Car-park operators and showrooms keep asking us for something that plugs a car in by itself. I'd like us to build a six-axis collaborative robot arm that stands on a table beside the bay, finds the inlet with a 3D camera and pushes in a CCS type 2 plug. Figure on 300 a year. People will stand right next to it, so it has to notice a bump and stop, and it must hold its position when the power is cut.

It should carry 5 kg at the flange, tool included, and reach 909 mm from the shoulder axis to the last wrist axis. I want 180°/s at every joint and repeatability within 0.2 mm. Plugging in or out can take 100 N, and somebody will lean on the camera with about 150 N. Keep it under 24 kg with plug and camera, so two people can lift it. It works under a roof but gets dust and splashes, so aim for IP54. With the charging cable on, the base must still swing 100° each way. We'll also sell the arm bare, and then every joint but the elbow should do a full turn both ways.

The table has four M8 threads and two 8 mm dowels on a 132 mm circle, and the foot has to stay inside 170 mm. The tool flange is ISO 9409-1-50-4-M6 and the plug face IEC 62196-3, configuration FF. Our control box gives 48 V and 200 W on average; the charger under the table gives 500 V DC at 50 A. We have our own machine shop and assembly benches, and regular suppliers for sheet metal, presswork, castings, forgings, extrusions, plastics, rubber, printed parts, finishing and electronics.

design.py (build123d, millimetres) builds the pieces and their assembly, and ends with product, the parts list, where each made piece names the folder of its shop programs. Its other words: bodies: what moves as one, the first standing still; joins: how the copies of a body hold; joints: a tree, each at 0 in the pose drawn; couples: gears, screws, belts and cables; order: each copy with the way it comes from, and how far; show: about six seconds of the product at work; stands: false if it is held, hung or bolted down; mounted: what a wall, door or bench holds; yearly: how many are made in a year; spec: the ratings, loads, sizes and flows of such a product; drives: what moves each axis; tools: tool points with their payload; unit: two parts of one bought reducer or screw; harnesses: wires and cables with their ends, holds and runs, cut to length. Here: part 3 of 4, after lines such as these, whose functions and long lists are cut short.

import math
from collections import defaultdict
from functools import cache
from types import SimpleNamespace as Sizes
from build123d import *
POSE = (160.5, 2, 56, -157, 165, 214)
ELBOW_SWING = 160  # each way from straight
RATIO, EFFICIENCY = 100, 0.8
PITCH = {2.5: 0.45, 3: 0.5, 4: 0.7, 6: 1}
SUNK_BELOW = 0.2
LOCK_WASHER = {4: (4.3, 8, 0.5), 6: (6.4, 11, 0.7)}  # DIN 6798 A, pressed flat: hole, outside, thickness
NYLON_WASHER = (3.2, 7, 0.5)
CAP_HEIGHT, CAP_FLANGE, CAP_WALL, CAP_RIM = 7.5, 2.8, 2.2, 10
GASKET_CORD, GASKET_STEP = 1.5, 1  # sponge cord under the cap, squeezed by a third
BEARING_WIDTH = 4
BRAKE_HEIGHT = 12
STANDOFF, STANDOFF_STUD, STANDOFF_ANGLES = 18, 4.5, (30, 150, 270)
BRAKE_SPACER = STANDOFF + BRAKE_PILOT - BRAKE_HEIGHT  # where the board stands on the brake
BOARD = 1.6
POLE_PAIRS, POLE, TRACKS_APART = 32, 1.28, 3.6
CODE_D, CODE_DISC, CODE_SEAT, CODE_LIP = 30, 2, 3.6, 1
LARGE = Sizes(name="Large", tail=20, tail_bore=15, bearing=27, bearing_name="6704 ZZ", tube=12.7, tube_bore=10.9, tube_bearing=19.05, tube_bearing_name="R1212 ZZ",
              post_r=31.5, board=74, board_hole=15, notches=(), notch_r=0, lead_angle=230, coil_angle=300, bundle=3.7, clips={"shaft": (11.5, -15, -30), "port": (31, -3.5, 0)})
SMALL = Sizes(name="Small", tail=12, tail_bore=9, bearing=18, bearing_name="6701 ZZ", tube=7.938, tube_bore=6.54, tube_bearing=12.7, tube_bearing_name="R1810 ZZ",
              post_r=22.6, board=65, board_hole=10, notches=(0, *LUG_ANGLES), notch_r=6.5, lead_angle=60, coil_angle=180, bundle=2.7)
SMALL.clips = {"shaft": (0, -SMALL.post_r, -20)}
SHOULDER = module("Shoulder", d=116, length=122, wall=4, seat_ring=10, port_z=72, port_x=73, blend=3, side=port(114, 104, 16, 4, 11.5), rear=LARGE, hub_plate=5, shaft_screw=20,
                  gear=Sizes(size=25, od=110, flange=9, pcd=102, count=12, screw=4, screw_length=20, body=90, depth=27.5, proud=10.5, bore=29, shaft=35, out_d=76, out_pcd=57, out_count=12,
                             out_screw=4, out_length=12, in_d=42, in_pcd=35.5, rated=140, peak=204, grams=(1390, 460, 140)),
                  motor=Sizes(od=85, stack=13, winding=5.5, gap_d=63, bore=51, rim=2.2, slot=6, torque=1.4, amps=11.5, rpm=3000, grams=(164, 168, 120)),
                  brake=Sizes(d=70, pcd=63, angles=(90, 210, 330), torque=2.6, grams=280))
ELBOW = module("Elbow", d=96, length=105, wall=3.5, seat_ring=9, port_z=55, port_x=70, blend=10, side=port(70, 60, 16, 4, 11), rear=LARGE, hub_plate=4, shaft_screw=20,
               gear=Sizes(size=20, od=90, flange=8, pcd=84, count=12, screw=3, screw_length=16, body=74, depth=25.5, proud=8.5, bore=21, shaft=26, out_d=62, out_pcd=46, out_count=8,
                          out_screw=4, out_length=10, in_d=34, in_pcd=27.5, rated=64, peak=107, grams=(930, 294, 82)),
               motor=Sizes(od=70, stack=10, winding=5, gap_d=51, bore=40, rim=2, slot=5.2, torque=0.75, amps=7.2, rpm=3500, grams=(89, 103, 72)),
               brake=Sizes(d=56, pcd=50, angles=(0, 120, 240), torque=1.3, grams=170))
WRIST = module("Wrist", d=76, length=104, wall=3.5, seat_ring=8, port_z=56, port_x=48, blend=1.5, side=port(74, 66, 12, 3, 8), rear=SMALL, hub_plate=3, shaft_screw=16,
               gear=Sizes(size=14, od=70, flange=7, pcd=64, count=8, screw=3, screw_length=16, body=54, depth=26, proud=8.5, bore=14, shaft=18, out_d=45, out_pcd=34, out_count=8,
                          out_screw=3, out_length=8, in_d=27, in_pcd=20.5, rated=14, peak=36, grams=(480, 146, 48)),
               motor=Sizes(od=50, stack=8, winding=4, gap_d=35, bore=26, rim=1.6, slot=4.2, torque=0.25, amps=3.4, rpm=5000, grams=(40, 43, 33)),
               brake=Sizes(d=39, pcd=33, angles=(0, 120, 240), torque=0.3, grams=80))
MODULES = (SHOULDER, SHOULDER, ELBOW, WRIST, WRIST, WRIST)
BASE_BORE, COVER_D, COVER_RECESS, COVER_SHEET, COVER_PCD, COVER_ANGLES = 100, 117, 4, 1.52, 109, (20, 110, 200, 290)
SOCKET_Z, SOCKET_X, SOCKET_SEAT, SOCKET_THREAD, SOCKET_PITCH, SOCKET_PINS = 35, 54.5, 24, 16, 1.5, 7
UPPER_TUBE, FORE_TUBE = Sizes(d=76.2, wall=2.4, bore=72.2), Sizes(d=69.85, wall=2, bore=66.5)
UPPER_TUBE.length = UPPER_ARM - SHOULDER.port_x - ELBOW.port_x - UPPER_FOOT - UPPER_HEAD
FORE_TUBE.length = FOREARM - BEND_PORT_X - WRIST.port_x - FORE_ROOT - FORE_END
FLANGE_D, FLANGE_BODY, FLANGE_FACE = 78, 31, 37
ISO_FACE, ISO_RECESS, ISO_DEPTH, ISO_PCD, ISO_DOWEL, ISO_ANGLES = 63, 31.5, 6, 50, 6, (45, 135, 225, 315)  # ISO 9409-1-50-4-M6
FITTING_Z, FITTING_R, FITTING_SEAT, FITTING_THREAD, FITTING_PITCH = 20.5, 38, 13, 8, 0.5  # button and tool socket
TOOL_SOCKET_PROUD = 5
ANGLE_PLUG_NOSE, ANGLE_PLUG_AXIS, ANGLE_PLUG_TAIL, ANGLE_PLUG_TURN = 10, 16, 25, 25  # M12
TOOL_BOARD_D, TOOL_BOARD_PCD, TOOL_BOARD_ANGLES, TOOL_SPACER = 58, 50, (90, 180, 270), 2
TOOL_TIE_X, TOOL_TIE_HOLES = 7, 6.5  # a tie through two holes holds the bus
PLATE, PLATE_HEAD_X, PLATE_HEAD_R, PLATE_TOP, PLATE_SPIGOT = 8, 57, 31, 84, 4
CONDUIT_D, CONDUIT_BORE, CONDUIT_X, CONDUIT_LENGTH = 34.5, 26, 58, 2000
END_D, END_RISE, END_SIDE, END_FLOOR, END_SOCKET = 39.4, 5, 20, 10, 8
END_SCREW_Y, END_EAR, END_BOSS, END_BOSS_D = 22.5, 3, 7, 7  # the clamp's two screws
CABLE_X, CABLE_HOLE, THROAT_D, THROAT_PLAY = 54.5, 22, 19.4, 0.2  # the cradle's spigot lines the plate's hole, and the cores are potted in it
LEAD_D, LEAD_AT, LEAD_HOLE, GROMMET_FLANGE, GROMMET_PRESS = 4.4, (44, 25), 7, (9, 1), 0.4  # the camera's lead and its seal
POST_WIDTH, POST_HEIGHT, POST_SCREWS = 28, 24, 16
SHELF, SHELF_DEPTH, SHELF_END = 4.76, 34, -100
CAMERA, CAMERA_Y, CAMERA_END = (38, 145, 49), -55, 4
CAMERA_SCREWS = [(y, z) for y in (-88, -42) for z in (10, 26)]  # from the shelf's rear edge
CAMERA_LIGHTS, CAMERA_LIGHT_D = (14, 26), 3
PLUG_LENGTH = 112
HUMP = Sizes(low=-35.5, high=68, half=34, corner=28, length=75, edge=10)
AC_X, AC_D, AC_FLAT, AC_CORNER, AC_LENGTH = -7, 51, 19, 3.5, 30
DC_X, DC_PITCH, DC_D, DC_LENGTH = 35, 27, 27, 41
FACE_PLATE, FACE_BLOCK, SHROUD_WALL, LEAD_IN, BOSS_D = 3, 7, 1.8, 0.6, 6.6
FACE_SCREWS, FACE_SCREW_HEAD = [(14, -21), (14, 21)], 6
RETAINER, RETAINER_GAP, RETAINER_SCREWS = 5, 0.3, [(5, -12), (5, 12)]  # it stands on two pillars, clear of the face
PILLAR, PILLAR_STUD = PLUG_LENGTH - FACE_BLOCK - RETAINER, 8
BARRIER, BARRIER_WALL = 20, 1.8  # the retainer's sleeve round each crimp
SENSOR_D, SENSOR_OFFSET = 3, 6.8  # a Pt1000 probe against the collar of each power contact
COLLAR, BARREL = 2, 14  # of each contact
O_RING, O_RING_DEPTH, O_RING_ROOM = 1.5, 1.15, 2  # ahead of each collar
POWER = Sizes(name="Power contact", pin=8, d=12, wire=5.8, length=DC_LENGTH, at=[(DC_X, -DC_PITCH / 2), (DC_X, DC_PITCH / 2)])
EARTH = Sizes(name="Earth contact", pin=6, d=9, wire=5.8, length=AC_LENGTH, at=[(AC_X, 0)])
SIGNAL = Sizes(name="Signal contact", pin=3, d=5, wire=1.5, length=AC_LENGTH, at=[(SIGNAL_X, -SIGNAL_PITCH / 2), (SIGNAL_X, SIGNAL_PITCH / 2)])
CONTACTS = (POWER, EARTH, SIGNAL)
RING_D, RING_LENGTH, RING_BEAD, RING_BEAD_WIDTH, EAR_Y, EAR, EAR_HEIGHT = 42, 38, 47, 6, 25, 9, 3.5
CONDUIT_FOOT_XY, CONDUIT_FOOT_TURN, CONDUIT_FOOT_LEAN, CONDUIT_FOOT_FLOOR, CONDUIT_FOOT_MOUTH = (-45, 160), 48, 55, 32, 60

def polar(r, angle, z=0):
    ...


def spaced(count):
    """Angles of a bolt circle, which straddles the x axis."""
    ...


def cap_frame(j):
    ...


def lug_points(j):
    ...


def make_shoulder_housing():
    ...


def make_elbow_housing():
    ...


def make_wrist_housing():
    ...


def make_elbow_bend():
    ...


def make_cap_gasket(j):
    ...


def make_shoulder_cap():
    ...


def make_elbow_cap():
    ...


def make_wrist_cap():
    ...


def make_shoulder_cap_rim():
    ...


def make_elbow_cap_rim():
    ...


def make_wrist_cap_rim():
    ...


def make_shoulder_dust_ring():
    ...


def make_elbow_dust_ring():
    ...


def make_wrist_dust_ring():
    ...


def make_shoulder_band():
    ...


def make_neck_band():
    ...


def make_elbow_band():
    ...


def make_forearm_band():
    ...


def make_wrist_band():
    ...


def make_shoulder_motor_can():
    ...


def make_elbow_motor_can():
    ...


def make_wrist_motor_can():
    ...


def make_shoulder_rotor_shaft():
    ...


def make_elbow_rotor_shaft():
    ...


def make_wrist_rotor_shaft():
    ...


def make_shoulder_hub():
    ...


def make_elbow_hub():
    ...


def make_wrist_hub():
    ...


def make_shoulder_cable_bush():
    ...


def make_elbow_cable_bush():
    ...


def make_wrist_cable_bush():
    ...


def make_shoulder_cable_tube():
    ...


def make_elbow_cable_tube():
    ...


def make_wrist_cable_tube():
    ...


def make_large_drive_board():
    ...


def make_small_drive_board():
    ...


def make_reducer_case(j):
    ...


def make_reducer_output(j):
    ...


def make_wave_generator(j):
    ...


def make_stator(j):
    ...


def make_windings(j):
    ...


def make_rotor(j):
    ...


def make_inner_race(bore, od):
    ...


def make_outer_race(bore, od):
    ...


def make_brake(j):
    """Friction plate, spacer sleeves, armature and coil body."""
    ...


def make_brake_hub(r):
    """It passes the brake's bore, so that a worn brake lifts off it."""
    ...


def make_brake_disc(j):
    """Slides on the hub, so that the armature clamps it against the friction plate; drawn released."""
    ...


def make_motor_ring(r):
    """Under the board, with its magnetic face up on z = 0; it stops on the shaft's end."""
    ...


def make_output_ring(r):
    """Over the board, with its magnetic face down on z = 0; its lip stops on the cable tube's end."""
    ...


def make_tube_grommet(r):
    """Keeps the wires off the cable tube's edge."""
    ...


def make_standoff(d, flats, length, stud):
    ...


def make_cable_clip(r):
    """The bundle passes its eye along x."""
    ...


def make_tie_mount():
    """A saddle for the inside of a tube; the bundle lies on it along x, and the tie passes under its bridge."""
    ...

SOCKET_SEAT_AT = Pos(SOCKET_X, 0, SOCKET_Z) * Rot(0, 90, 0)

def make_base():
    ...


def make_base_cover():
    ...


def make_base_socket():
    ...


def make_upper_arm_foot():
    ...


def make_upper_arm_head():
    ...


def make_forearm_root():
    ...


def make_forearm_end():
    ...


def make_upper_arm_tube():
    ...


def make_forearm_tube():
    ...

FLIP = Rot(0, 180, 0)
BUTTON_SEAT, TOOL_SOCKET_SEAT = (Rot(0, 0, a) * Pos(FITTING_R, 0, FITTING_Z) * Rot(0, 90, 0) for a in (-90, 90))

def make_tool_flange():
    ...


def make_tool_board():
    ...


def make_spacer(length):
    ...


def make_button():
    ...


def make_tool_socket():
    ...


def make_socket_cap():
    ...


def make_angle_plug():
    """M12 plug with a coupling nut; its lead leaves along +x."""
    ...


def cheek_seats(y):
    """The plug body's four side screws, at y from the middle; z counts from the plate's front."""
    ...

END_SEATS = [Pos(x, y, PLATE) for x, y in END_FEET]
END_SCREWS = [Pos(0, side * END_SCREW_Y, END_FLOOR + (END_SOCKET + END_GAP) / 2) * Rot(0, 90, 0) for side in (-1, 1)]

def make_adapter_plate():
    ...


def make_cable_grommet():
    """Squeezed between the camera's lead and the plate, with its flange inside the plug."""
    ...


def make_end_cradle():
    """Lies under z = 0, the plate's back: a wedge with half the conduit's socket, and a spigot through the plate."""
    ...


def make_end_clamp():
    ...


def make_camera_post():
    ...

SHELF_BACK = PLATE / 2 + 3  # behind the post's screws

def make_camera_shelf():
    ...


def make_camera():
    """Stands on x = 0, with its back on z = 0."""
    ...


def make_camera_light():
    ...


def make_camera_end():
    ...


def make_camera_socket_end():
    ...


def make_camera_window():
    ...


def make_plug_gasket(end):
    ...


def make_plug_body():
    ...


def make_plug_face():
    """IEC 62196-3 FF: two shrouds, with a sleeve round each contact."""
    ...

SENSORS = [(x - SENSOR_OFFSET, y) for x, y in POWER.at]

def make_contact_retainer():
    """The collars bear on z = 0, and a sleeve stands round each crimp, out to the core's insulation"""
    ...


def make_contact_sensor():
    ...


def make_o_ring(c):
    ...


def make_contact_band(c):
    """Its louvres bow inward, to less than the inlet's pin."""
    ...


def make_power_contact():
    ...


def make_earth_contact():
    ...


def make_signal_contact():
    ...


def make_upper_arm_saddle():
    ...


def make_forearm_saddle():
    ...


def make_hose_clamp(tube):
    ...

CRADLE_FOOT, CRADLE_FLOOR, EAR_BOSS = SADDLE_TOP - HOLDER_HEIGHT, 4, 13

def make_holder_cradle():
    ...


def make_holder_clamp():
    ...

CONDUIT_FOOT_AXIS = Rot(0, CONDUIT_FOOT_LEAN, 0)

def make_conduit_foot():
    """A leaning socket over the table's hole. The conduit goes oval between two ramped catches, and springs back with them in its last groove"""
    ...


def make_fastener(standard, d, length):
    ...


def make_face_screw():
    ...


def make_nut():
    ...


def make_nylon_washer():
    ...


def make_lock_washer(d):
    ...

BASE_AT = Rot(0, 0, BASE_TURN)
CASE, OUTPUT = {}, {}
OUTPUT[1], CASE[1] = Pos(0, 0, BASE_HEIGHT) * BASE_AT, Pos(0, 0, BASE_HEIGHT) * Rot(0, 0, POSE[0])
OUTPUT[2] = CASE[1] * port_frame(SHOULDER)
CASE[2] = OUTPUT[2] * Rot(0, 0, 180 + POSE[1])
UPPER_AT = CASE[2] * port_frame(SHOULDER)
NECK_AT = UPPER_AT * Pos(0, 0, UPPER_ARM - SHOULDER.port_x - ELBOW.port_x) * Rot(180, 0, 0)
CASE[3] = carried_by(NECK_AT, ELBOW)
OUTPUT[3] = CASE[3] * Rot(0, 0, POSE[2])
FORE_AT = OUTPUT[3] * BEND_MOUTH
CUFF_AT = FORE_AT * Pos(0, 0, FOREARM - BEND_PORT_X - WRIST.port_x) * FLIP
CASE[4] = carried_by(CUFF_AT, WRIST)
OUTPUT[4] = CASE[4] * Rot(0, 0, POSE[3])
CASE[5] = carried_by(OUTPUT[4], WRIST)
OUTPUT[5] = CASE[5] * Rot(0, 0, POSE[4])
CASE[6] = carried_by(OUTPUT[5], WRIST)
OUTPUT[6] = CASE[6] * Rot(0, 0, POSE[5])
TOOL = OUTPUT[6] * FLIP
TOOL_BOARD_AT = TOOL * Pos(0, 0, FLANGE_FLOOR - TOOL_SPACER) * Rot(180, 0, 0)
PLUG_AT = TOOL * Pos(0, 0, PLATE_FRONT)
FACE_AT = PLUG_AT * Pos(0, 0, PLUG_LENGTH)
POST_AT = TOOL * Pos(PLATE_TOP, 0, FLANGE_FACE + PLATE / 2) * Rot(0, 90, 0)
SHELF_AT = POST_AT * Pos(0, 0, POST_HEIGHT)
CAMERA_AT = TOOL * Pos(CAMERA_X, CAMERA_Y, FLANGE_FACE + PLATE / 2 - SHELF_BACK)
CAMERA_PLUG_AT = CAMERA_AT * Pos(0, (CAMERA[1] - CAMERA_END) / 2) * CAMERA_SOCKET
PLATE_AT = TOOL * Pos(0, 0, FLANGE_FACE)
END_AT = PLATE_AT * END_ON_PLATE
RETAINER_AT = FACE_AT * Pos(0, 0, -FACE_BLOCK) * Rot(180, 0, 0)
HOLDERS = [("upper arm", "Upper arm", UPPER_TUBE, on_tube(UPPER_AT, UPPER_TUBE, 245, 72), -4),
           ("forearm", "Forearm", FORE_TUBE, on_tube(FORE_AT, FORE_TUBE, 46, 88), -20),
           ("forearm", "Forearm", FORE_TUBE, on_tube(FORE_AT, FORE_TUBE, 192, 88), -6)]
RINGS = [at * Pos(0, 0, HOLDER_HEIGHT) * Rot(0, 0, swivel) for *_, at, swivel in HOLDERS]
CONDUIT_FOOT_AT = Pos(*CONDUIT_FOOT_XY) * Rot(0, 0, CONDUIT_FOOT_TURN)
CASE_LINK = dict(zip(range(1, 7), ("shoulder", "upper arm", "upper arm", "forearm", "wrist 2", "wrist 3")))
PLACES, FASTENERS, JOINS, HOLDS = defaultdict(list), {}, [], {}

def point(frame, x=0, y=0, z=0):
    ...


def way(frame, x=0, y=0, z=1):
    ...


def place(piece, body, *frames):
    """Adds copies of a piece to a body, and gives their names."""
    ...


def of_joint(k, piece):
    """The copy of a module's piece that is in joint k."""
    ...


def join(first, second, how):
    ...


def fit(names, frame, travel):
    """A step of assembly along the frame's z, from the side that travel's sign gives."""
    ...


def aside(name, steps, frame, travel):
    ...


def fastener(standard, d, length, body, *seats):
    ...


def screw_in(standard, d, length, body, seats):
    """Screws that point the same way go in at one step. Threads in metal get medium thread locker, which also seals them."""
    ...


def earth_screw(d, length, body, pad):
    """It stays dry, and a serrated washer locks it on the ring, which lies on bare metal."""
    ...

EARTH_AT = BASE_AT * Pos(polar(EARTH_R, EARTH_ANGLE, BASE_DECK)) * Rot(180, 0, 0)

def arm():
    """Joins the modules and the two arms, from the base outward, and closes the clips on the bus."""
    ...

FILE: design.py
def covers():
    """The caps' screws stay dry, since thread locker crazes PC-ABS. They are tightened lightly, and the rim over their heads keeps them in."""
    steps = []
    for k, j in enumerate(MODULES, 1):
        at, link = CASE[k] * cap_frame(j), CASE_LINK[k]
        lid, gasket, rim = (place(f"{j.name} {piece}", link, at) for piece in ("cap", "cap gasket", "cap rim"))
        join(gasket, lid, "glue")
        join(rim, lid, "press")
        steps += aside(f"J{k} cap", [{"put": lid}, fit(gasket, at, -5)], at, 15)
        steps += [*screw_in("ISO10642", 3, 10, link, [at * Pos(x, y, CAP_FLANGE - SUNK_BELOW) for x, y in lug_points(j)]), fit(rim, at, 15)]
    for piece, link, mouth, on in (("Shoulder band", "shoulder", OUTPUT[2], "Shoulder housing-1"), ("Upper arm band", "upper arm", UPPER_AT, "Shoulder housing-2"),
                                   ("Neck band", "upper arm", NECK_AT, "Elbow housing-1"), ("Elbow band", "forearm", OUTPUT[3], "Elbow bend-1"),
                                   ("Forearm band", "forearm", FORE_AT, "Elbow bend-1"), ("Cuff band", "forearm", CUFF_AT, "Wrist housing-1"),
                                   ("Wrist band", "wrist 2", OUTPUT[4], "Wrist housing-2"), ("Wrist band", "wrist 3", OUTPUT[5], "Wrist housing-3"), ("Wrist band", "tool", OUTPUT[6], "Tool flange-1")):
        ring = place(piece, link, mouth)
        join(ring, [on], "press")
        steps.append({"put": ring, "in_place": "opened"})  # a closed ring, stretched over the joints beyond it
    under = BASE_AT * Pos(0, 0, COVER_RECESS - COVER_SHEET)
    return steps + [fit(place("Base cover", "base", under), under, -10), *screw_in("ISO7380", 3, 8, "base", [under * Pos(polar(COVER_PCD / 2, a)) * FLIP for a in COVER_ANGLES])]


def charging_tool():
    """The plug is wired in the open, on its plate. Body and face then go over it with no wire on them, and come off the same way."""
    dowel = fastener("ISO2338", ISO_DOWEL, 2 * ISO_DEPTH, "tool", TOOL * Pos(ISO_PCD / 2, 0, FLANGE_FACE - ISO_DEPTH))
    join(dowel, ["Tool flange-1"], "press")  # m6 in H7, drawn at its nominal size
    plate, grommet = place("Adapter plate", "tool", PLATE_AT), place("Cable grommet", "tool", PLATE_AT * Pos(*LEAD_AT))
    join(grommet, plate, "press")
    adapter = [{"put": plate}, fit(grommet, TOOL, 12), fit(place("End cradle", "tool", PLATE_AT), TOOL, -12), *screw_in("TAPPING", 3.5, 16, "tool", [PLATE_AT * seat for seat in END_SEATS])]
    steps = [fit(dowel, TOOL, 10), *aside("adapter", adapter, TOOL, 50), *screw_in("ISO4762", 6, 16, "tool", [PLUG_AT * Pos(polar(ISO_PCD / 2, a)) for a in ISO_ANGLES]),
             fit(place("Pillar", "tool", *[PLUG_AT * Pos(*xy) for xy in RETAINER_SCREWS]), TOOL, 15), *earth_screw(6, 12, "tool", PLUG_AT)]
    back, retainer = FACE_AT * Pos(0, 0, -FACE_BLOCK), place("Contact retainer", "tool", RETAINER_AT)
    insert = [{"put": retainer}]
    for c, xy in ((c, xy) for c in CONTACTS for xy in c.at):
        socket, louvres = (place(piece, "tool", back * Pos(*xy)) for piece in (c.name, f"{c.name} band"))
        join(louvres, socket, "press")  # a split band that springs out against its bore, drawn closed
        seal = place(f"{c.name} O-ring", "tool", back * Pos(*xy, COLLAR + O_RING_ROOM / 2))
        insert += aside(f"{socket[0]} with its band", [{"put": socket}, fit(louvres, TOOL, 15), fit(seal, TOOL, 50)], TOOL, 20)
    sensors = place("Contact sensor", "tool", *[RETAINER_AT * Pos(x, -y) for x, y in SENSORS])
    for sensor in sensors:
        join([sensor], retainer, "glue")
    steps += [*aside("contact insert", [*insert, fit(sensors, TOOL, -25)], TOOL, 20), *screw_in("ISO7380", 4, 12, "tool", [back * Pos(*xy) for xy in RETAINER_SCREWS]),
              fit(place("End clamp", "tool", END_AT), END_AT * END_SCREWS[0], 25), *screw_in("TAPPING", 2.9, 9.5, "tool", [END_AT * at * Pos(0, 0, END_EAR) for at in END_SCREWS])]
    body, rear, front = (place(f"Plug {piece}", "tool", PLUG_AT) for piece in ("body", "rear gasket", "front gasket"))
    join(rear, body, "glue")
    join(front, body, "glue")
    steps += aside("plug body", [{"put": body}, fit(rear, TOOL, -5), fit(front, TOOL, 5)], TOOL, PLUG_LENGTH + DC_LENGTH)
    for seat in cheek_seats(HUMP.half - 0.6):
        steps += [fit(place("Sealing washer", "tool", PLUG_AT * seat), PLUG_AT * seat, 5), *screw_in("ISO7380", 3, 10, "tool", [PLUG_AT * seat * Pos(0, 0, NYLON_WASHER[2])])]
    steps += [fit(place("Plug face", "tool", FACE_AT), TOOL, 50), fit(place("Face screw", "tool", *[FACE_AT * Pos(x, y, FACE_PLATE - SUNK_BELOW) for x, y in FACE_SCREWS]), TOOL, 12)]
    camera = place("Camera", "tool", CAMERA_AT) + place("Camera window", "tool", CAMERA_AT) + place("Camera light", "tool", *[CAMERA_AT * Pos(CAMERA[0] / 2, y) for y in CAMERA_LIGHTS])
    for piece, side in (("Camera end", -1), ("Camera socket end", 1)):
        camera += place(piece, "tool", CAMERA_AT * Pos(0, side * (CAMERA[1] - CAMERA_END) / 2))
    steps += [fit(place("Camera post", "tool", POST_AT), POST_AT, 10), fit(place("Camera shelf", "tool", SHELF_AT), POST_AT, 10),
              *screw_in("ISO10642", 4, 35, "tool", [SHELF_AT * Pos(0, side * POST_SCREWS / 2, SHELF - SUNK_BELOW) for side in (-1, 1)]),
              fit(camera, POST_AT, 10), *screw_in("ISO7380", 4, 10, "tool", [SHELF_AT * Pos(SHELF_BACK - z, y) * FLIP for y, z in CAMERA_SCREWS])]
    cap_at = TOOL * TOOL_SOCKET_SEAT * Pos(0, 0, TOOL_SOCKET_PROUD)
    plug = place("Angle plug", "tool", CAMERA_PLUG_AT)
    join(plug, ["Camera socket end-1"], "press")  # held by its M12 coupling nut
    return [*steps, fit(place("Socket cap", "tool", cap_at), cap_at, 10), fit(plug, CAMERA_PLUG_AT, 15)]


def dress_pack():
    """The holders stay open until the tool is on and the conduit lies in them."""
    steps, clamps = [{"put": place("Conduit foot", "base", CONDUIT_FOOT_AT), "from": [0, 0, 1], "travel": 20}], []
    for (link, name, _, at, _), ring in zip(HOLDERS, RINGS):
        foot, strap = place(f"{name} saddle", link, at), place(f"{name} hose clamp", link, at)
        join(strap, [f"{name} tube-1"], "clamp")
        join(strap, foot, "clamp")
        steps += [fit(foot, at, 15), {"put": strap, "in_place": "opened"}, fit(place("Holder cradle", link, ring), at, 10),
                  *screw_in("TAPPING", 4.8, 16, link, [ring * Pos(0, 0, CRADLE_FOOT + CRADLE_FLOOR)])]
        clamps += [fit(place("Holder clamp", link, ring), at, 30), *screw_in("TAPPING", 3.5, 16, link, [ring * Pos(0, side * EAR_Y, EAR_HEIGHT) for side in (-1, 1)])]
    return steps + charging_tool() + clamps


ORDER = arm() + covers() + dress_pack()

# ================================================================ what is made and what is bought
WHITE, GREY, BLACK = "#f1f3f5", "#9a9fa3", "#222226"
AL6061, AL7075 = "aluminium 6061-T6", "aluminium 7075-T6"
SIZES = (SHOULDER, ELBOW, WRIST)


def made(material, finish, *names, folder=None):
    return {name: {"folder": folder or name.lower().replace(" ", "_"), "material": material, "finish": finish} for name in names}


def each_size(piece):
    return [f"{j.name} {piece}" for j in SIZES]


def bought(name, material, finish, grams, **more):
    return {"bought": name, "material": material, "finish": finish, "grams": grams, **more}


def thread(d, start, end, male=False, pitch=None):
    return {"male": male, "d": d, "pitch": pitch or PITCH[d], "from": list(start), "to": list(end)}


def bolt_circle(d, pcd, count, z, depth):
    return [thread(d, polar(pcd / 2, a, z), polar(pcd / 2, a, z + depth)) for a in spaced(count)]


def drive_units(j):
    g, m, b = j.gear, j.motor, j.brake
    # the stock flange is 4 to 5 wider than fits the barrel, and is ordered turned down; bolt circles, pilots and lengths are stock
    reducer = f"strain wave reducer, high-torque hollow unit {g.size} with crossed roller bearing, {RATIO} to 1, {g.rated} N m average, {g.peak} N m peak, bore {g.bore}, flange turned to {g.od}"
    motor = f"frameless torque motor {m.od} x {m.stack}, bore {m.bore}, {m.torque} N m, 48 V, {m.rpm} rpm"  # ordered without Hall sensors
    brake = f"spring-applied brake {b.torque} N m, 48 V 5 W, bore {j.rear.tail}, {b.d} x {BRAKE_HEIGHT}"
    return {f"{j.name} reducer case": bought(reducer, "alloy steel", "grey steel", g.grams[0]),
            f"{j.name} reducer output": bought(reducer, "bearing steel", "bright steel", g.grams[1], threads=bolt_circle(g.out_screw, g.out_pcd, g.out_count, -g.proud, 2 * g.out_screw + 1)),
            f"{j.name} wave generator": bought(reducer, "alloy steel", "bright steel", g.grams[2], threads=bolt_circle(3, g.in_pcd, 6, j.input_z, -5.3)),
            f"{j.name} stator": bought(motor, "laminated silicon steel", "steel", m.grams[0]),
            f"{j.name} windings": bought(motor, "copper, potted", "copper", m.grams[1]),
            f"{j.name} rotor": bought(motor, "steel ring with neodymium magnets", "nickel", m.grams[2]),
            f"{j.name} brake": bought(brake, "mild steel S235", "zinc steel", b.grams),
            f"{j.name} brake disc": bought(brake, "steel disc with linings", "black linings", round(b.grams / 14))}


CODE_RING = f"axial magnetic encoder ring {CODE_D} for iC-MU, {POLE_PAIRS} and {POLE_PAIRS - 1} pole pairs"


def rear_units(r):
    units = {f"{r.name} tube grommet": bought(f"rubber grommet with one flange, for a hole of {r.tube_bore}", "rubber EPDM", f"{BLACK} rubber", round(r.tube / 80, 2)),
             f"{r.name} brake hub": bought(f"square hub for a brake's disc, {r.tail + 3} across flats, D bore {r.tail}", "steel C45", "blackened steel", round(r.tail / 2)),
             f"{r.name} motor encoder ring": bought(f"{CODE_RING}, on a hub of bore {r.tail}", "stainless steel", "blackened steel", 11),
             f"{r.name} output encoder ring": bought(f"{CODE_RING}, on a hub of bore {r.tube}", "stainless steel", "blackened steel", 10)}
    for race in ("inner", "outer"):
        units[f"{r.name} shaft bearing {race}"] = bought(f"thin section ball bearing {r.bearing_name}, {r.tail} x {r.bearing} x {BEARING_WIDTH}", "bearing steel", "bright steel", round(r.bearing / 10, 1))
        units[f"{r.name} tube bearing {race}"] = bought(f"thin section ball bearing {r.tube_bearing_name}, {r.tube} x {r.tube_bearing} x {BEARING_WIDTH}", "bearing steel", "bright steel", round(r.tube / 8, 1))
    return units


CAMERA_NAME = "3D stereo camera with projector, Gigabit Ethernet with PoE, 48 V 8 W"
PIECES = {
    **made("aluminium A356", f"{WHITE} paint", *each_size("housing"), "Elbow bend"),
    **made(AL6061, f"{WHITE} paint", "Upper arm foot", "Upper arm tube", "Upper arm head", "Forearm root", "Forearm tube", "Forearm end"),
    **made(AL6061, "aluminium", "Base", "Tool flange", "Adapter plate", "Camera post", "Camera shelf", *each_size("motor can"), *each_size("cable bush")),
    **made(AL7075, "aluminium", *each_size("rotor shaft"), *each_size("hub")),
    **made("aluminium 5052-H32", "aluminium", "Base cover"),
    **made("stainless steel 304", "stainless steel", *each_size("cable tube")),
    **made("PC-ABS", f"{WHITE} plastic", *each_size("cap")),
    **made("silicone", f"{GREY} rubber", *each_size("cap rim"), "Forearm band"),
    **made("silicone", f"{GREY} rubber", "Upper arm band", folder="shoulder_band"),
    **made("silicone", f"{GREY} rubber", "Cuff band", folder="wrist_band"),
    **made("silicone", f"{WHITE} rubber", "Shoulder band", "Neck band", "Elbow band", "Wrist band"),
    **made("rubber NBR", "#55595e rubber", *each_size("dust ring")),
    **made("FR4", "green", "Large drive board", "Small drive board", "Tool board"),
    **made("PA6-GF30 V0", f"{BLACK} plastic", "Plug face", "Contact retainer"),
    **made("PA12", f"{BLACK} plastic", "Plug body", "Upper arm saddle", "Forearm saddle", "Holder cradle", "Holder clamp", "End cradle", "End clamp", "Conduit foot"),
    **made("copper", "silver", *[c.name for c in CONTACTS]),
    **{name: unit for j in SIZES for name, unit in drive_units(j).items()},
    **{name: unit for r in (LARGE, SMALL) for name, unit in rear_units(r).items()},
    **{name: {"bought": f"{standard} {name.split()[-1]}"} for name, (standard, _, _) in FASTENERS.items()},
    **{f"{j.name} cap gasket": bought(f"sponge cord {GASKET_CORD}, joined to a ring of {j.d - 4}", "foam EPDM, closed cells", f"{BLACK} rubber", round(j.d / 350, 2)) for j in SIZES},
    **{f"{c.name} band": bought(f"louvred spring contact band for a pin of {c.pin}, silver plated", "beryllium copper", "silver", round(c.pin / 20, 2)) for c in CONTACTS},
    "Standoff": bought(f"male-female hexagon standoff M2.5 x {STANDOFF} + {STANDOFF_STUD}, 5 across flats, brass", "brass", "brass", 3,
                       threads=[thread(2.5, (0, 0, 0), (0, 0, -STANDOFF_STUD), True), thread(2.5, (0, 0, STANDOFF), (0, 0, STANDOFF - 7.5))]),
    "Pillar": bought(f"male-female hexagon standoff M4 x {PILLAR} + {PILLAR_STUD}, 7 across flats, aluminium", AL6061, "aluminium", 11,
                     threads=[thread(4, (0, 0, 0), (0, 0, -PILLAR_STUD), True), thread(4, (0, 0, PILLAR), (0, 0, PILLAR - 12))]),
    "Button screw M3x10": {"bought": "ISO7380 M3x10", "finish": "stainless steel"},
    "Face screw": bought("countersunk thread-forming screw for plastics 3 x 10, stainless", "stainless steel", "stainless steel", 0.5, threads=[thread(3, (0, 0, -1.5), (0, 0, -10), True, -1.3)]),
    "Nut M2.5": {"bought": "ISO4032 M2.5"},
    "Sealing washer": {"bought": "NYLON M3"},
    **{f"Lock washer M{d}": bought(f"serrated lock washer DIN 6798 A {hole}", "spring steel", "zinc steel", round(d * d / 120, 2)) for d, (hole, _, _) in LOCK_WASHER.items()},
    **{f"{c.name} O-ring": {"bought": f"ORING {c.d}x{O_RING}"} for c in CONTACTS},
    **{f"Plug {end} gasket": bought(f"sponge cord {GASKET_CORD}, joined to a ring of {d}", "foam EPDM, closed cells", f"{BLACK} rubber", 0.25) for end, d in (("rear", 92), ("front", 72))},
    "Contact sensor": bought(f"temperature sensor Pt1000 potted in a PBT tube {SENSOR_D} x {BARRIER}, insulated for 2.5 kV", "PBT-GF30", "white plastic", 0.25),
    "Board spacer": bought(f"nylon spacer sleeve 2.7 x 5 x {TOOL_SPACER}", "PA6", "white plastic", 0.04),
    "Brake spacer": bought(f"brass spacer sleeve 2.7 x 5 x {BRAKE_SPACER}", "brass", "brass", 0.8),
    "Base socket": bought("circular connector M16 power, 6 pins and earth, panel, front mount, 160 V, 16 A", "nickel-plated brass", "nickel", 28,
                          threads=[thread(SOCKET_THREAD, (0, 0, 0), (0, 0, -10), True, SOCKET_PITCH)]),
    "Tool socket": bought("circular connector M8 A, 4 pins, panel, short front mount, 30 V, 3 A", "nickel-plated brass", "nickel", 5,
                          threads=[thread(FITTING_THREAD, (0, 0, 0), (0, 0, -9), True, FITTING_PITCH), thread(FITTING_THREAD, (0, 0, TOOL_SOCKET_PROUD), (0, 0, TOOL_SOCKET_PROUD / 3), True, 1)]),

    "Teach button": bought("panel push button 8 mm, contact 24 V 0.2 A, with a green ring LED without resistor", "stainless steel", "#58d68d plastic", 4,
                           threads=[thread(FITTING_THREAD, (0, 0, 0), (0, 0, -9), True, FITTING_PITCH)]),
    "Socket cap": bought("screw cap for an M8 socket", "PA6", f"{BLACK} plastic", 0.3, threads=[thread(FITTING_THREAD, (0, 0, -3), (0, 0, 0), pitch=1)]),
    "Angle plug": bought("M12 angled cable plug for wiring in the field, X-coded, 8 pins, screened, 60 V, 0.5 A", "TPU and brass", f"{BLACK} plastic", 18),
    "Camera": bought(CAMERA_NAME, "aluminium", "#6b6a66 paint", 290, threads=[thread(4, (0, y - CAMERA_Y, z), (8, y - CAMERA_Y, z)) for y, z in CAMERA_SCREWS]),
    "Camera end": bought(CAMERA_NAME, "aluminium", "#1c1d1f paint", 15),
    "Camera socket end": bought(CAMERA_NAME, "aluminium", "#1c1d1f paint", 15),
    "Camera window": bought(CAMERA_NAME, "glass", "clear", 14),
    "Camera light": bought(CAMERA_NAME, "PC", "#eaf6e4 plastic", 0.02),
    "Upper arm hose clamp": bought("worm-drive hose clamp band 70 to 90 mm, stainless", "stainless steel", "stainless steel", 22, flexible=True),
    "Forearm hose clamp": bought("worm-drive hose clamp band 60 to 80 mm, stainless", "stainless steel", "stainless steel", 20, flexible=True),
    "Cable grommet": bought(f"sealing grommet with one flange, for a hole of {LEAD_HOLE} and a cable of {LEAD_D}", "rubber EPDM", f"{BLACK} rubber", 0.3),
    **{f"{r.name} cable clip": bought(f"heat-stabilised nylon P-clip for a bundle of {r.bundle}", "PA6", "white plastic", 0.16) for r in (LARGE, SMALL)},
    "Tie mount": bought("cable tie mount 12 x 6 for bonding, heat-stabilised", "PA6", "white plastic", 0.2),
}


# ================================================================ wiring
# Rails
#   +48V   feeds only the six bridges, from the control box's 600 W supply by a contactor and a slow 10 A fuse: 4.2 A on average, and the controller
#          keeps the sum of the drives under 10.4 A. The brake chopper stays on the arm's side of the contactor, and each board has a suppressor.
#          Two wires and two 6 A contacts a pole as far as J4; each wrist board has a slow 4 A fuse at its inlet
#   RUN    48 V, 1.1 A, from the box's safety relay and a 2 A fuse, on a wire of its own that no motor can feed: all brake coils, gate drivers and logic.
#          The stop button opens RUN and the contactor: the gates lose their supply and the brakes fall in, whatever the firmware does
#   +12V, +5V, +3V3   made from RUN on each drive board for gate drivers, encoder heads and controller
#   +24V   made from RUN on the tool board, 0.5 A, with RS-485 for the tool socket, which this tool leaves capped
#   DC+, DC-   from the charger under the table, 500 V 50 A, in the conduit; the charger has the fuses, contactors, insulation monitor and PP resistor,
#          and cuts off when a contact's Pt1000 passes 90 C; nothing of it touches the arm's circuits, and the adapter plate is bonded to PE at full section
# Loads
#   J1 to J6 motor   three-phase bridge of the joint's drive board, J3, by the motor's own leads: by size 11.5, 7.2 and 2.4 A, and at most 15, 10 and 5 A while speeding up,
#          on MR30 (15 A) and, in the wrists, Nano-Fit (6 A)
#   J1 to J6 brake   between RUN and a low-side switch of the same board, J4, by the brake's own leads; once open it is held at half voltage, 1.3 W
#   J1 to J6 encoders   a head on each face of the same board: the motor's ring below, the output's above; no cable
#   drive boards and tool board   +48V, RUN and CAN from board to board, through the hollow shafts, held on both sides of each joint
#   teach button and its light   tool board J3
#   camera   Gigabit Ethernet with PoE from the vision computer under the table, by its own lead in the conduit
def along(frame, *points):
    return [point(frame, *p) for p in points]


def wire_end(on, by, frame, at, out, row=(0, 1, 0), **more):
    return {"on": on, "by": by, "at": point(frame, *at), "out": way(frame, *out), "row": way(frame, *row), **more}


def rear_copy(k, piece):
    rear = MODULES[k - 1].rear
    return f"{rear.name} {piece}-{[j.rear for j in MODULES[:k]].count(rear)}"


def board_plug(k, ref):
    """The housings go on after the wires are threaded."""
    board = rear_copy(k, "drive board") if k in CASE else "Tool board-1"
    return {"board": board, "ref": ref, "fitted_in_place": True, "keyed": "by the housing's colour and the lead's length"}


def through_shaft(k):
    """From the clip over the board, down the cable tube and out at the hub."""
    j = MODULES[k - 1]
    top = j.board_z + BOARD
    loop = [(7, -4, top + 20), (2, -1, top + 16)] if j.rear is LARGE else [(-3, -10, top + 19.5), (-1.5, -3, top + 16.5)]
    return along(CASE[k], *loop, (0, 0, top + 8), (0, 0, j.board_z - 10), (0, 0, 10), (0, 0, j.tube_z))


def to_port(k):
    """From the hold at the board's edge, down beside the motor to the side port."""
    stops = {"Shoulder": [(41, 114), (47, 100), (51, 84), (57, 74)], "Elbow": [(38.5, 106), (41, 92), (43, 76), (54, 66)], "Wrist": [(30.5, 84), (32, 72), (34, 60)]}
    return along(CASE[k], *[(x, 0, z) for x, z in stops[MODULES[k - 1].name]])


# pins of the bus plugs
EIGHT_PINS = {"+48V": "12", "GND": "56", "RUN": "7", "CANH": "4", "CANL": "8"}
SIX_PINS = {"+48V": "1", "GND": "4", "RUN": "5", "CANH": "3", "CANL": "6"}
TOOL_PINS = {"RUN": "1", "GND": "2", "CANH": "3", "CANL": "4"}
INLET_PINS = {"+48V": "11", "GND": "22", "RUN": "3", "CANH": "4", "CANL": "5"}


def bus_wires(first, second, amps, size, fused=False):
    """first, second: the pins at each end. The two CAN wires are twisted together"""
    kinds = {"+48V": (size, "red", amps), "GND": (size, "black", amps), "RUN": ("AWG26", "orange", 1.1), "CANH": ("AWG26", "yellow", 0.05), "CANL": ("AWG26", "green", 0.05)}
    return [["+48V>VIN" if fused and net == "+48V" else net, f"a.{p}", f"b.{q}", f"{gauge} PTFE flex {colour}", load / min(len(first[net]), len(second[net]))]
            for net, (gauge, colour, load) in kinds.items() if net in second for p, q in zip(first[net], second[net])]


def harness(name, after, a, b, run, wires):
    holds = {stop: HOLDS[stop] for stop in run if isinstance(stop, str)}
    return {"name": name, "after": after, "ends": {"a": a, "b": b}, "holds": holds, "runs": [{"via": ["a", *run, "b"]}], "wires": wires}


def sleeved(link, first, last):
    """Draws a sleeve over the stretch between two holds."""
    via = link["runs"][0]["via"]
    start, end = via.index(first), via.index(last)
    return {**link, "runs": [{"via": via[:start + 1]}, {"via": via[start:end + 1], "cover": "sleeve"}, {"via": via[end:]}]}


def bus():
    """The wires lie loose where they twist, which is from the hold before a cable tube to the first one beyond it."""
    socket = BASE_AT * SOCKET_SEAT_AT
    inlet = wire_end("Base socket-1", "solder", socket, (0, 0, -10), (0, 0, -1), pins={str(k): point(socket, *polar(SOCKET_PINS / 2, 60 * k + 180, -10)) for k in range(1, 6)})
    earth = harness("Base earth", "Base socket-1", wire_end("Base socket-1", "solder", socket, (-SOCKET_PINS / 2, 0, -10), (0, 0, -1)), wire_end("Base-1", "ring M4", EARTH_AT, (0, 0, 0), (1, 0, 0), (0, 0, 1)),
                    [62, *along(BASE_AT, (32, 5, 39), (28, 20, 41), (23, 35, 45))], [["PE", "a.1", "b.1", "1.5 mm2 flex green-yellow"]])
    HOLDS["tool board"] = {"tie": "Tool board-1", "at": point(TOOL_BOARD_AT, TOOL_TIE_X, 0, BOARD + 2), "along": way(TOOL_BOARD_AT, 1, 0, 0), "after": "Tool board-1"}
    links = [("Base bus", "Standoff-3", inlet, board_plug(1, "J2"), [24, "base", 185, *along(BASE_AT, (7, 0, 35), (0, 0, 48)), *through_shaft(1)[::-1], "J1 shaft", 16], INLET_PINS, EIGHT_PINS, 10, "AWG20"),
             ("Shoulder bus", "@J2", board_plug(1, "J1"), board_plug(2, "J2"), [13, "J1 port", 210, *to_port(1), *through_shaft(2)[::-1], "J2 shaft", 16], EIGHT_PINS, EIGHT_PINS, 10, "AWG20"),
             ("Upper arm bus", "@J3", board_plug(2, "J1"), board_plug(3, "J1"), [13, "J2 port", 135, "upper arm foot", 165, "upper arm head", 135, *to_port(3)[::-1], "J3 port", 13],
              EIGHT_PINS, EIGHT_PINS, 7, "AWG20"),
             ("Forearm bus", "@J4", board_plug(3, "J2"), board_plug(4, "J1"),
              [16, "J3 shaft", 275, *through_shaft(3), point(OUTPUT[3], 16, 0, -42), "forearm root", 185, "forearm end", 85, *to_port(4)[1::-1], "J4 port", 17], EIGHT_PINS, EIGHT_PINS, 3, "AWG20", True),
             ("Wrist 1 bus", "@J5", board_plug(4, "J2"), board_plug(5, "J1"), [20, "J4 shaft", 180, *through_shaft(4), *to_port(5)[::-1], "J5 port", 16], SIX_PINS, EIGHT_PINS, 2.2, "AWG22", True),
             ("Wrist 2 bus", "@J6", board_plug(5, "J2"), board_plug(6, "J1"), [20, "J5 shaft", 180, *through_shaft(5), *to_port(6)[::-1], "J6 port", 16], SIX_PINS, EIGHT_PINS, 1.3, "AWG22", True),
             ("Tool bus", "@flange", board_plug(6, "J2"), board_plug("tool", "J1") | {"after": "Tool board-1"},
              [21, "J6 shaft", 155, *through_shaft(6), point(TOOL, z=12), "tool board", 8], SIX_PINS, TOOL_PINS, 0.3, "AWG24")]
    base, shoulder, upper_arm, forearm, *wrists = (harness(*link[:5], bus_wires(*link[5:])) for link in links)
    return [earth, base, shoulder, sleeved(upper_arm, "upper arm foot", "upper arm head"), sleeved(forearm, "forearm root", "forearm end"), *wrists]


def drive_leads(k):
    j, last = MODULES[k - 1], rear_copy(k, "output encoder ring")
    r, top = j.rear, j.board_z + BOARD
    slot, coil = CASE[k] * Rot(0, 0, r.lead_angle), CASE[k] * Rot(0, 0, r.coil_angle)
    if r is LARGE:
        size, motor_way = "AWG18 PTFE", [(j.lead_r, 0, j.can_end + 1), (40.5, 0, j.board_z - 6), (40.5, 0, top), (36, -1, top + 4)]
        brake_way = [(j.brake.d / 2 + 8, 0, j.brake_z + 10), (max(39.5, j.brake.d / 2 + 8), 0, j.board_z), (38, 0, top + 11), (31, 0, top + 15)]
    else:
        size, motor_way = "AWG22 PTFE", [(j.lead_r, 0, j.can_end + 1), (28, 0, j.board_z - 4), (28, 0, top + 6), (25.5, 0.5, top + 14), (20, 1.5, top + 16)]
        brake_way = [(26, 0, j.brake_z + 10), (28.5, 0, j.board_z), (27.5, 0, top + 9), (24, 1, top + 14)]
    motor_length, brake_length = {"Shoulder": (44, 55), "Elbow": (47, 50), "Wrist": (55, 45)}[j.name]
    return [harness(f"J{k} motor leads", last, wire_end(of_joint(k, "windings"), "lead", slot, (j.lead_r, 0, j.stack_end + j.motor.winding), (0, 0, 1), pitch=1.9 if r is LARGE else 1.3),
                    board_plug(k, "J3"), [motor_length, *along(slot, *motor_way)], [[net, f"a.{n}", f"b.{n}", f"{size} {colour}", j.amps] for n, net, colour in zip("123", "UVW", ("red", "white", "black"))]),
            harness(f"J{k} brake leads", last, wire_end(of_joint(k, "brake"), "lead", coil, (j.brake.d / 2, 0, j.brake_z + 8), (1, 0, 0), pitch=1),
                    board_plug(k, "J4"), [brake_length, *along(coil, *brake_way)], [[net, f"a.{n}", f"b.{n}", "AWG26 PTFE blue", 0.1] for n, net in enumerate(("RUN", "BRAKE"), 1)])]


def tool_leads():
    socket_cores = list(zip("1234", ("+24V", "A", "GND", "B"), ("brown", "white", "blue", "black"), (0.35, 0.03, 0.35, 0.03)))
    button_cores = list(zip("1234", ("TEACH", "GND", "LIGHT", "GND"), ("white", "black", "green", "black"), [0.01] * 4))
    return [harness(f"{piece} leads", f"{piece}-1", wire_end(f"{piece}-1", "solder", TOOL * seat, (0, 0, -9), (0, 0, -1), pitch=1.3), board_plug("tool", ref), [19],
                    [[net, f"a.{n}", f"b.{n}", f"AWG28 silicone {colour}", amps] for n, net, colour, amps in cores])
            for piece, seat, ref, cores in (("Tool socket", TOOL_SOCKET_SEAT, "J2", socket_cores), ("Teach button", BUTTON_SEAT, "J3", button_cores))]


def charging_cable():
    """Single cores and the camera's lead lie loose in the conduit, so that each bends on its own. The cores pass the loose retainer and are hot-crimped into their contacts."""
    heavy, light, fine = "16 mm2 flex 1000 V", "0.75 mm2 flex", "0.25 mm2 flex"
    cores = [("DC+", "DC+.1", heavy, "red", 50), ("DC-", "DC-.1", heavy, "black", 50), ("PE", "splice.1", heavy, "green-yellow", 0), ("CP", "CP.1", light, "white", 0), ("PP", "PP.1", light, "blue", 0),
             ("T1+", "T1.1", fine, "brown", 0), ("T1-", "T1.2", fine, "grey", 0), ("T2+", "T2.1", fine, "violet", 0), ("T2-", "T2.2", fine, "pink", 0)]
    barrels = [(f"{c.name}-{n}", xy) for c in CONTACTS for n, xy in enumerate(c.at, 1)]
    ends = {core[0]: wire_end(contact, "weld", FACE_AT, (*xy, -FACE_BLOCK - BARREL), (0, 0, -1)) for core, (contact, xy) in zip(cores, barrels)}
    ends |= {f"T{n}": wire_end(f"Contact sensor-{n}", "weld", RETAINER_AT, (x, -y, BARRIER), (0, 0, 1), pitch=1.5) for n, (x, y) in enumerate(SENSORS, 1)}
    foot = CONDUIT_FOOT_AT * CONDUIT_FOOT_AXIS
    ends |= {"table": wire_end("Conduit foot-1", "open", foot, (0, 0, CONDUIT_FOOT_FLOOR / 2), (0, 0, 1)),
             "splice": {"by": "splice", "body": "tool", "at": point(PLUG_AT, AC_X, 0, 66), "along": way(TOOL)},  # a parallel crimp under shrink tube
             "bond": wire_end("Adapter plate-1", "ring M6", PLUG_AT, (0, 0, 0), (-1, 0, 1), (0, 0, 1)),
             "camera": wire_end("Camera socket end-1", "M12 8", CAMERA_PLUG_AT, (ANGLE_PLUG_TAIL, 0, ANGLE_PLUG_AXIS), (1, 0, 0), drawn="Angle plug-1", after="Angle plug-1", fitted_in_place=True)}
    holds = {"foot": {"by": "Conduit foot-1", "at": point(foot, z=CONDUIT_FOOT_FLOOR + 8), "along": way(foot)},
             "swivel": {"by": "End clamp-1", "at": point(END_AT, z=END_FLOOR + END_SOCKET / 2), "along": way(END_AT, z=-1)},
             "potting": {"by": "glue", "on": "End cradle-1", "at": point(PLATE_AT, CABLE_X, 0, PLATE - 1), "along": way(TOOL, -1, 0, 4)},  # soft PU seals the throat and takes the pull
             "grommet": {"by": "Cable grommet-1", "at": point(PLATE_AT, *LEAD_AT, PLATE / 2), "along": way(TOOL, z=-1)}}
    rings = [along(ring, (-RING_LENGTH / 2, 0, 0), (RING_LENGTH / 2, 0, 0)) for ring in RINGS]
    bow = [[0, 215, 50], [30, 270, 65], [45, 325, 80], [40, 380, 105], [15, 420, 145], [-25, 435, 190], [-70, 415, 230], [-100, 375, 260], [-115, 320, 275], [-115, 260, 290], [-105, 205, 310],
           [-90, 160, 345], [-80, 135, 400]]
    elbow = [[-72, 125, 525], [-62, 95, 580], [-50, 50, 615], [-42, 0, 630], [-45, -50, 625]]
    wrist = [[-125, -290, 485], [-115, -350, 465], [-112, -410, 440], [-130, -450, 405], [-175, -465, 365], [-225, -445, 350], [-260, -400, 350], [-280, -340, 355], [-300, -285, 355]]
    conduit = ["foot", CONDUIT_LENGTH, *bow, *rings[0], *elbow, *rings[1], [-103, -160, 560], *rings[2], *wrist, "swivel"]
    loop = along(PLUG_AT, (44, 2, 18), (26, 6, 34), (24, 12, 56), (44, 18, 58), (48, 22, 30))  # the camera's lead turns back inside the hump
    return {"name": "Charging cable", "after": "@contact insert", "ends": ends, "holds": holds,
            "runs": [["table", 24, "foot"], {"via": conduit, "cover": f"conduit {CONDUIT_BORE}"}, ["swivel", 21.6, "potting"], ["potting", 160, *loop, "grommet", 80, "camera"],
                     *(["potting", length, end] for end, length in (("DC+", 98), ("DC-", 98), ("splice", 102), ("CP", 130), ("PP", 130), ("T1", 95), ("T2", 95))), ["splice", 24, "PE"], ["bond", 59, "splice"]],
            "cables": [{"kind": "4x2x0.14 screened robot cable", "d": LEAD_D, "from": "table", "to": "camera", "amps": 0.2}],
            "wires": [*([net, f"table.{n}", to, f"{wire} {colour}", amps] for n, (net, to, wire, colour, amps) in enumerate(cores, 1)),
                      *(["PE", "splice.1", f"{end}.1", f"{heavy} green-yellow", 0] for end in ("PE", "bond"))]}


HARNESSES = [*bus(), *(lead for k in CASE for lead in drive_leads(k)), *tool_leads(), charging_cable()]


def copies(piece, shape):
    return [frame * shape for frame in PLACES[piece]]


def fasteners(piece):
    return copies(piece, make_fastener(*FASTENERS[piece]))


if __name__ == "__main__":
    assembly = Compound(children=[
        *copies("Shoulder housing", make_shoulder_housing()),  # Shoulder housing
        *copies("Shoulder motor can", make_shoulder_motor_can()),  # Shoulder motor can
        *copies("Shoulder dust ring", make_shoulder_dust_ring()),  # Shoulder dust ring
        *copies("Shoulder stator", make_stator(SHOULDER)),  # Shoulder stator
        *copies("Shoulder windings", make_windings(SHOULDER)),  # Shoulder windings
        *copies("Shoulder reducer case", make_reducer_case(SHOULDER)),  # Shoulder reducer case
        *copies("Shoulder reducer output", make_reducer_output(SHOULDER)),  # Shoulder reducer output
        *copies("Shoulder wave generator", make_wave_generator(SHOULDER)),  # Shoulder wave generator
        *copies("Shoulder rotor shaft", make_shoulder_rotor_shaft()),  # Shoulder rotor shaft
        *copies("Shoulder rotor", make_rotor(SHOULDER)),  # Shoulder rotor
        *copies("Large shaft bearing outer", make_outer_race(LARGE.tail, LARGE.bearing)),  # Large shaft bearing outer
        *copies("Large shaft bearing inner", make_inner_race(LARGE.tail, LARGE.bearing)),  # Large shaft bearing inner
        *copies("Large tube bearing outer", make_outer_race(LARGE.tube, LARGE.tube_bearing)),  # Large tube bearing outer
        *copies("Large tube bearing inner", make_inner_race(LARGE.tube, LARGE.tube_bearing)),  # Large tube bearing inner
        *copies("Shoulder cable bush", make_shoulder_cable_bush()),  # Shoulder cable bush
        *copies("Shoulder cable tube", make_shoulder_cable_tube()),  # Shoulder cable tube
        *copies("Large tube grommet", make_tube_grommet(LARGE)),  # Large tube grommet
        *copies("Base", make_base()),  # Base
        *copies("Shoulder brake", make_brake(SHOULDER)),  # Shoulder brake
        *copies("Shoulder brake disc", make_brake_disc(SHOULDER)),  # Shoulder brake disc
        *copies("Large motor encoder ring", make_motor_ring(LARGE)),  # Large motor encoder ring
        *copies("Large output encoder ring", make_output_ring(LARGE)),  # Large output encoder ring
        *copies("Brake spacer", make_spacer(BRAKE_SPACER)),  # Brake spacer
        *copies("Large drive board", make_large_drive_board()),  # Large drive board
        *copies("Base socket", make_base_socket()),  # Base socket
        *copies("Standoff", make_standoff(2.5, 5, STANDOFF, STANDOFF_STUD)),  # Standoff
        *copies("Nut M2.5", make_nut()),  # Nut M2.5
        *copies("Large cable clip", make_cable_clip(LARGE)),  # Large cable clip
        *copies("Small cable clip", make_cable_clip(SMALL)),  # Small cable clip
        *copies("Tie mount", make_tie_mount()),  # Tie mount
        *copies("Large brake hub", make_brake_hub(LARGE)),  # Large brake hub
        *copies("Small brake hub", make_brake_hub(SMALL)),  # Small brake hub
        *copies("Shoulder hub", make_shoulder_hub()),  # Shoulder hub
        *copies("Upper arm foot", make_upper_arm_foot()),  # Upper arm foot
        *copies("Upper arm tube", make_upper_arm_tube()),  # Upper arm tube
        *copies("Upper arm head", make_upper_arm_head()),  # Upper arm head
        *copies("Elbow housing", make_elbow_housing()),  # Elbow housing
        *copies("Elbow motor can", make_elbow_motor_can()),  # Elbow motor can
        *copies("Elbow dust ring", make_elbow_dust_ring()),  # Elbow dust ring
        *copies("Elbow stator", make_stator(ELBOW)),  # Elbow stator
        *copies("Elbow windings", make_windings(ELBOW)),  # Elbow windings
        *copies("Elbow reducer case", make_reducer_case(ELBOW)),  # Elbow reducer case
        *copies("Elbow reducer output", make_reducer_output(ELBOW)),  # Elbow reducer output
        *copies("Elbow wave generator", make_wave_generator(ELBOW)),  # Elbow wave generator
        *copies("Elbow rotor shaft", make_elbow_rotor_shaft()),  # Elbow rotor shaft
        *copies("Elbow rotor", make_rotor(ELBOW)),  # Elbow rotor
        *copies("Elbow cable bush", make_elbow_cable_bush()),  # Elbow cable bush
        *copies("Elbow cable tube", make_elbow_cable_tube()),  # Elbow cable tube
        *copies("Elbow hub", make_elbow_hub()),  # Elbow hub
        *copies("Elbow brake", make_brake(ELBOW)),  # Elbow brake
        *copies("Elbow brake disc", make_brake_disc(ELBOW)),  # Elbow brake disc
        *copies("Forearm root", make_forearm_root()),  # Forearm root
        *copies("Forearm tube", make_forearm_tube()),  # Forearm tube
        *copies("Forearm end", make_forearm_end()),  # Forearm end
        *copies("Elbow bend", make_elbow_bend()),  # Elbow bend
        *copies("Wrist housing", make_wrist_housing()),  # Wrist housing
        *copies("Wrist motor can", make_wrist_motor_can()),  # Wrist motor can
        *copies("Wrist dust ring", make_wrist_dust_ring()),  # Wrist dust ring
        *copies("Wrist stator", make_stator(WRIST)),  # Wrist stator
        *copies("Wrist windings", make_windings(WRIST)),  # Wrist windings
        *copies("Wrist reducer case", make_reducer_case(WRIST)),  # Wrist reducer case
        *copies("Wrist reducer output", make_reducer_output(WRIST)),  # Wrist reducer output
        *copies("Wrist wave generator", make_wave_generator(WRIST)),  # Wrist wave generator
        *copies("Wrist rotor shaft", make_wrist_rotor_shaft()),  # Wrist rotor shaft
        *copies("Wrist rotor", make_rotor(WRIST)),  # Wrist rotor
        *copies("Small shaft bearing outer", make_outer_race(SMALL.tail, SMALL.bearing)),  # Small shaft bearing outer
        *copies("Small shaft bearing inner", make_inner_race(SMALL.tail, SMALL.bearing)),  # Small shaft bearing inner
        *copies("Small tube bearing outer", make_outer_race(SMALL.tube, SMALL.tube_bearing)),  # Small tube bearing outer
        *copies("Small tube bearing inner", make_inner_race(SMALL.tube, SMALL.tube_bearing)),  # Small tube bearing inner
        *copies("Wrist cable bush", make_wrist_cable_bush()),  # Wrist cable bush
        *copies("Wrist cable tube", make_wrist_cable_tube()),  # Wrist cable tube
        *copies("Small tube grommet", make_tube_grommet(SMALL)),  # Small tube grommet
        *copies("Wrist hub", make_wrist_hub()),  # Wrist hub
        *copies("Wrist brake", make_brake(WRIST)),  # Wrist brake
        *copies("Wrist brake disc", make_brake_disc(WRIST)),  # Wrist brake disc
        *copies("Small motor encoder ring", make_motor_ring(SMALL)),  # Small motor encoder ring
        *copies("Small output encoder ring", make_output_ring(SMALL)),  # Small output encoder ring
        *copies("Small drive board", make_small_drive_board()),  # Small drive board
        *copies("Tool flange", make_tool_flange()),  # Tool flange
        *copies("Board spacer", make_spacer(TOOL_SPACER)),  # Board spacer
        *copies("Tool board", make_tool_board()),  # Tool board
        *copies("Teach button", make_button()),  # Teach button
        *copies("Tool socket", make_tool_socket()),  # Tool socket
        *copies("Shoulder cap", make_shoulder_cap()),  # Shoulder cap
        *copies("Shoulder cap gasket", make_cap_gasket(SHOULDER)),  # Shoulder cap gasket
        *copies("Shoulder cap rim", make_shoulder_cap_rim()),  # Shoulder cap rim
        *copies("Elbow cap", make_elbow_cap()),  # Elbow cap
        *copies("Elbow cap gasket", make_cap_gasket(ELBOW)),  # Elbow cap gasket
        *copies("Elbow cap rim", make_elbow_cap_rim()),  # Elbow cap rim
        *copies("Wrist cap", make_wrist_cap()),  # Wrist cap
        *copies("Wrist cap gasket", make_cap_gasket(WRIST)),  # Wrist cap gasket
        *copies("Wrist cap rim", make_wrist_cap_rim()),  # Wrist cap rim
        *copies("Shoulder band", make_shoulder_band()),  # Shoulder band
        *copies("Upper arm band", make_shoulder_band()),  # Upper arm band
        *copies("Neck band", make_neck_band()),  # Neck band
        *copies("Elbow band", make_elbow_band()),  # Elbow band
        *copies("Forearm band", make_forearm_band()),  # Forearm band
        *copies("Cuff band", make_wrist_band()),  # Cuff band
        *copies("Wrist band", make_wrist_band()),  # Wrist band
        *copies("Base cover", make_base_cover()),  # Base cover
        *copies("Conduit foot", make_conduit_foot()),  # Conduit foot
        *copies("Upper arm saddle", make_upper_arm_saddle()),  # Upper arm saddle
        *copies("Upper arm hose clamp", make_hose_clamp(UPPER_TUBE)),  # Upper arm hose clamp
        *copies("Holder cradle", make_holder_cradle()),  # Holder cradle
        *copies("Holder clamp", make_holder_clamp()),  # Holder clamp
        *copies("Forearm saddle", make_forearm_saddle()),  # Forearm saddle
        *copies("Forearm hose clamp", make_hose_clamp(FORE_TUBE)),  # Forearm hose clamp
        *copies("Adapter plate", make_adapter_plate()),  # Adapter plate
        *copies("Cable grommet", make_cable_grommet()),  # Cable grommet
        *copies("End cradle", make_end_cradle()),  # End cradle
        *copies("End clamp", make_end_clamp()),  # End clamp
        *copies("Pillar", make_standoff(4, 7, PILLAR, PILLAR_STUD)),  # Pillar
        *copies("Plug face", make_plug_face()),  # Plug face
        *copies("Power contact", make_power_contact()),  # Power contact
        *copies("Power contact band", make_contact_band(POWER)),  # Power contact band
        *copies("Earth contact", make_earth_contact()),  # Earth contact
        *copies("Earth contact band", make_contact_band(EARTH)),  # Earth contact band
        *copies("Signal contact", make_signal_contact()),  # Signal contact
        *copies("Signal contact band", make_contact_band(SIGNAL)),  # Signal contact band
        *copies("Contact retainer", make_contact_retainer()),  # Contact retainer
        *copies("Power contact O-ring", make_o_ring(POWER)),  # Power contact O-ring
        *copies("Earth contact O-ring", make_o_ring(EARTH)),  # Earth contact O-ring
        *copies("Signal contact O-ring", make_o_ring(SIGNAL)),  # Signal contact O-ring
        *copies("Contact sensor", make_contact_sensor()),  # Contact sensor
        *copies("Plug body", make_plug_body()),  # Plug body
        *copies("Plug rear gasket", make_plug_gasket("rear")),  # Plug rear gasket
        *copies("Plug front gasket", make_plug_gasket("front")),  # Plug front gasket
        *copies("Camera", make_camera()),  # Camera
        *copies("Camera window", make_camera_window()),  # Camera window
        *copies("Camera end", make_camera_end()),  # Camera end
        *copies("Camera socket end", make_camera_socket_end()),  # Camera socket end
        *copies("Camera post", make_camera_post()),  # Camera post
        *copies("Camera shelf", make_camera_shelf()),  # Camera shelf
        *copies("Camera light", make_camera_light()),  # Camera light
        *copies("Angle plug", make_angle_plug()),  # Angle plug
        *copies("Socket cap", make_socket_cap()),  # Socket cap
        *copies("Face screw", make_face_screw()),  # Face screw
        *copies("Sealing washer", make_nylon_washer()),  # Sealing washer
        *copies("Lock washer M4", make_lock_washer(4)),  # Lock washer M4
        *copies("Lock washer M6", make_lock_washer(6)),  # Lock washer M6
        *fasteners("Button screw M2.5x6"),  # Button screw M2.5x6
        *fasteners("Button screw M2.5x8"),  # Button screw M2.5x8
        *fasteners("Button screw M3x10"),  # Button screw M3x10
        *fasteners("Button screw M3x8"),  # Button screw M3x8
        *fasteners("Button screw M4x10"),  # Button screw M4x10
        *fasteners("Button screw M4x12"),  # Button screw M4x12
        *fasteners("Cap screw M2.5x12"),  # Cap screw M2.5x12
        *fasteners("Cap screw M2.5x25"),  # Cap screw M2.5x25
        *fasteners("Cap screw M3x16"),  # Cap screw M3x16
        *fasteners("Cap screw M3x20"),  # Cap screw M3x20
        *fasteners("Cap screw M3x8"),  # Cap screw M3x8
        *fasteners("Cap screw M4x10"),  # Cap screw M4x10
        *fasteners("Cap screw M4x12"),  # Cap screw M4x12
        *fasteners("Cap screw M4x20"),  # Cap screw M4x20
        *fasteners("Cap screw M4x8"),  # Cap screw M4x8
        *fasteners("Cap screw M6x12"),  # Cap screw M6x12
        *fasteners("Cap screw M6x16"),  # Cap screw M6x16
        *fasteners("Dowel 3x6"),  # Dowel 3x6
        *fasteners("Dowel 3x8"),  # Dowel 3x8
        *fasteners("Dowel 6x12"),  # Dowel 6x12
        *fasteners("Sunk screw M3x10"),  # Sunk screw M3x10
        *fasteners("Sunk screw M3x8"),  # Sunk screw M3x8
        *fasteners("Sunk screw M4x10"),  # Sunk screw M4x10
        *fasteners("Sunk screw M4x35"),  # Sunk screw M4x35
        *fasteners("Tapping screw 2.9x9.5"),  # Tapping screw 2.9x9.5
        *fasteners("Tapping screw 3.5x16"),  # Tapping screw 3.5x16
        *fasteners("Tapping screw 4.8x16"),  # Tapping screw 4.8x16
    ])

FULL_TURNS = [-360, 360]
RANGES = {k: FULL_TURNS for k in CASE} | {3: [180 - POSE[2] - ELBOW_SWING, 180 - POSE[2] + ELBOW_SWING]}  # of the bare arm
# No outside conduit follows whole turns. While it is fitted, the controller keeps these limits, in hand guiding too.
DRESSED_LIMITS = {1: [-120, 120], 2: [-70, 40], 3: [-30, 120], 4: [-35, 120], 5: [-80, 60], 6: [-15, 120]}
# one charge: from rest the arm rises to find the car, lines up with its inlet, plugs in along a straight 80 mm, and withdraws
READY, PARKED, LOOKING = (0, 0, 0, 0, 0, 0), (-15, 6, -14, -10, 10, 30), (25, -15, 45, 35, -25, 0)
LINED_UP, AT_INLET, PLUGGED = (9.8, -2.6, 30.9, 28.1, -11.7, -1.8), (5, -1.5, 27, 18.8, -7.9, 5.4), (0, -0.7, 22.7, 5.9, -4.4, 15.4)
SHOW = [(PARKED, 0.7), (LOOKING, 1.4), (LINED_UP, 0.8), (AT_INLET, 0.4), (PLUGGED, 0.6), (PLUGGED, 0.6), (AT_INLET, 0.4), (LINED_UP, 0.3), (READY, 0.8)]
assert all(low < angle < high for angles, _ in SHOW for angle, (low, high) in zip(angles, DRESSED_LIMITS.values()))
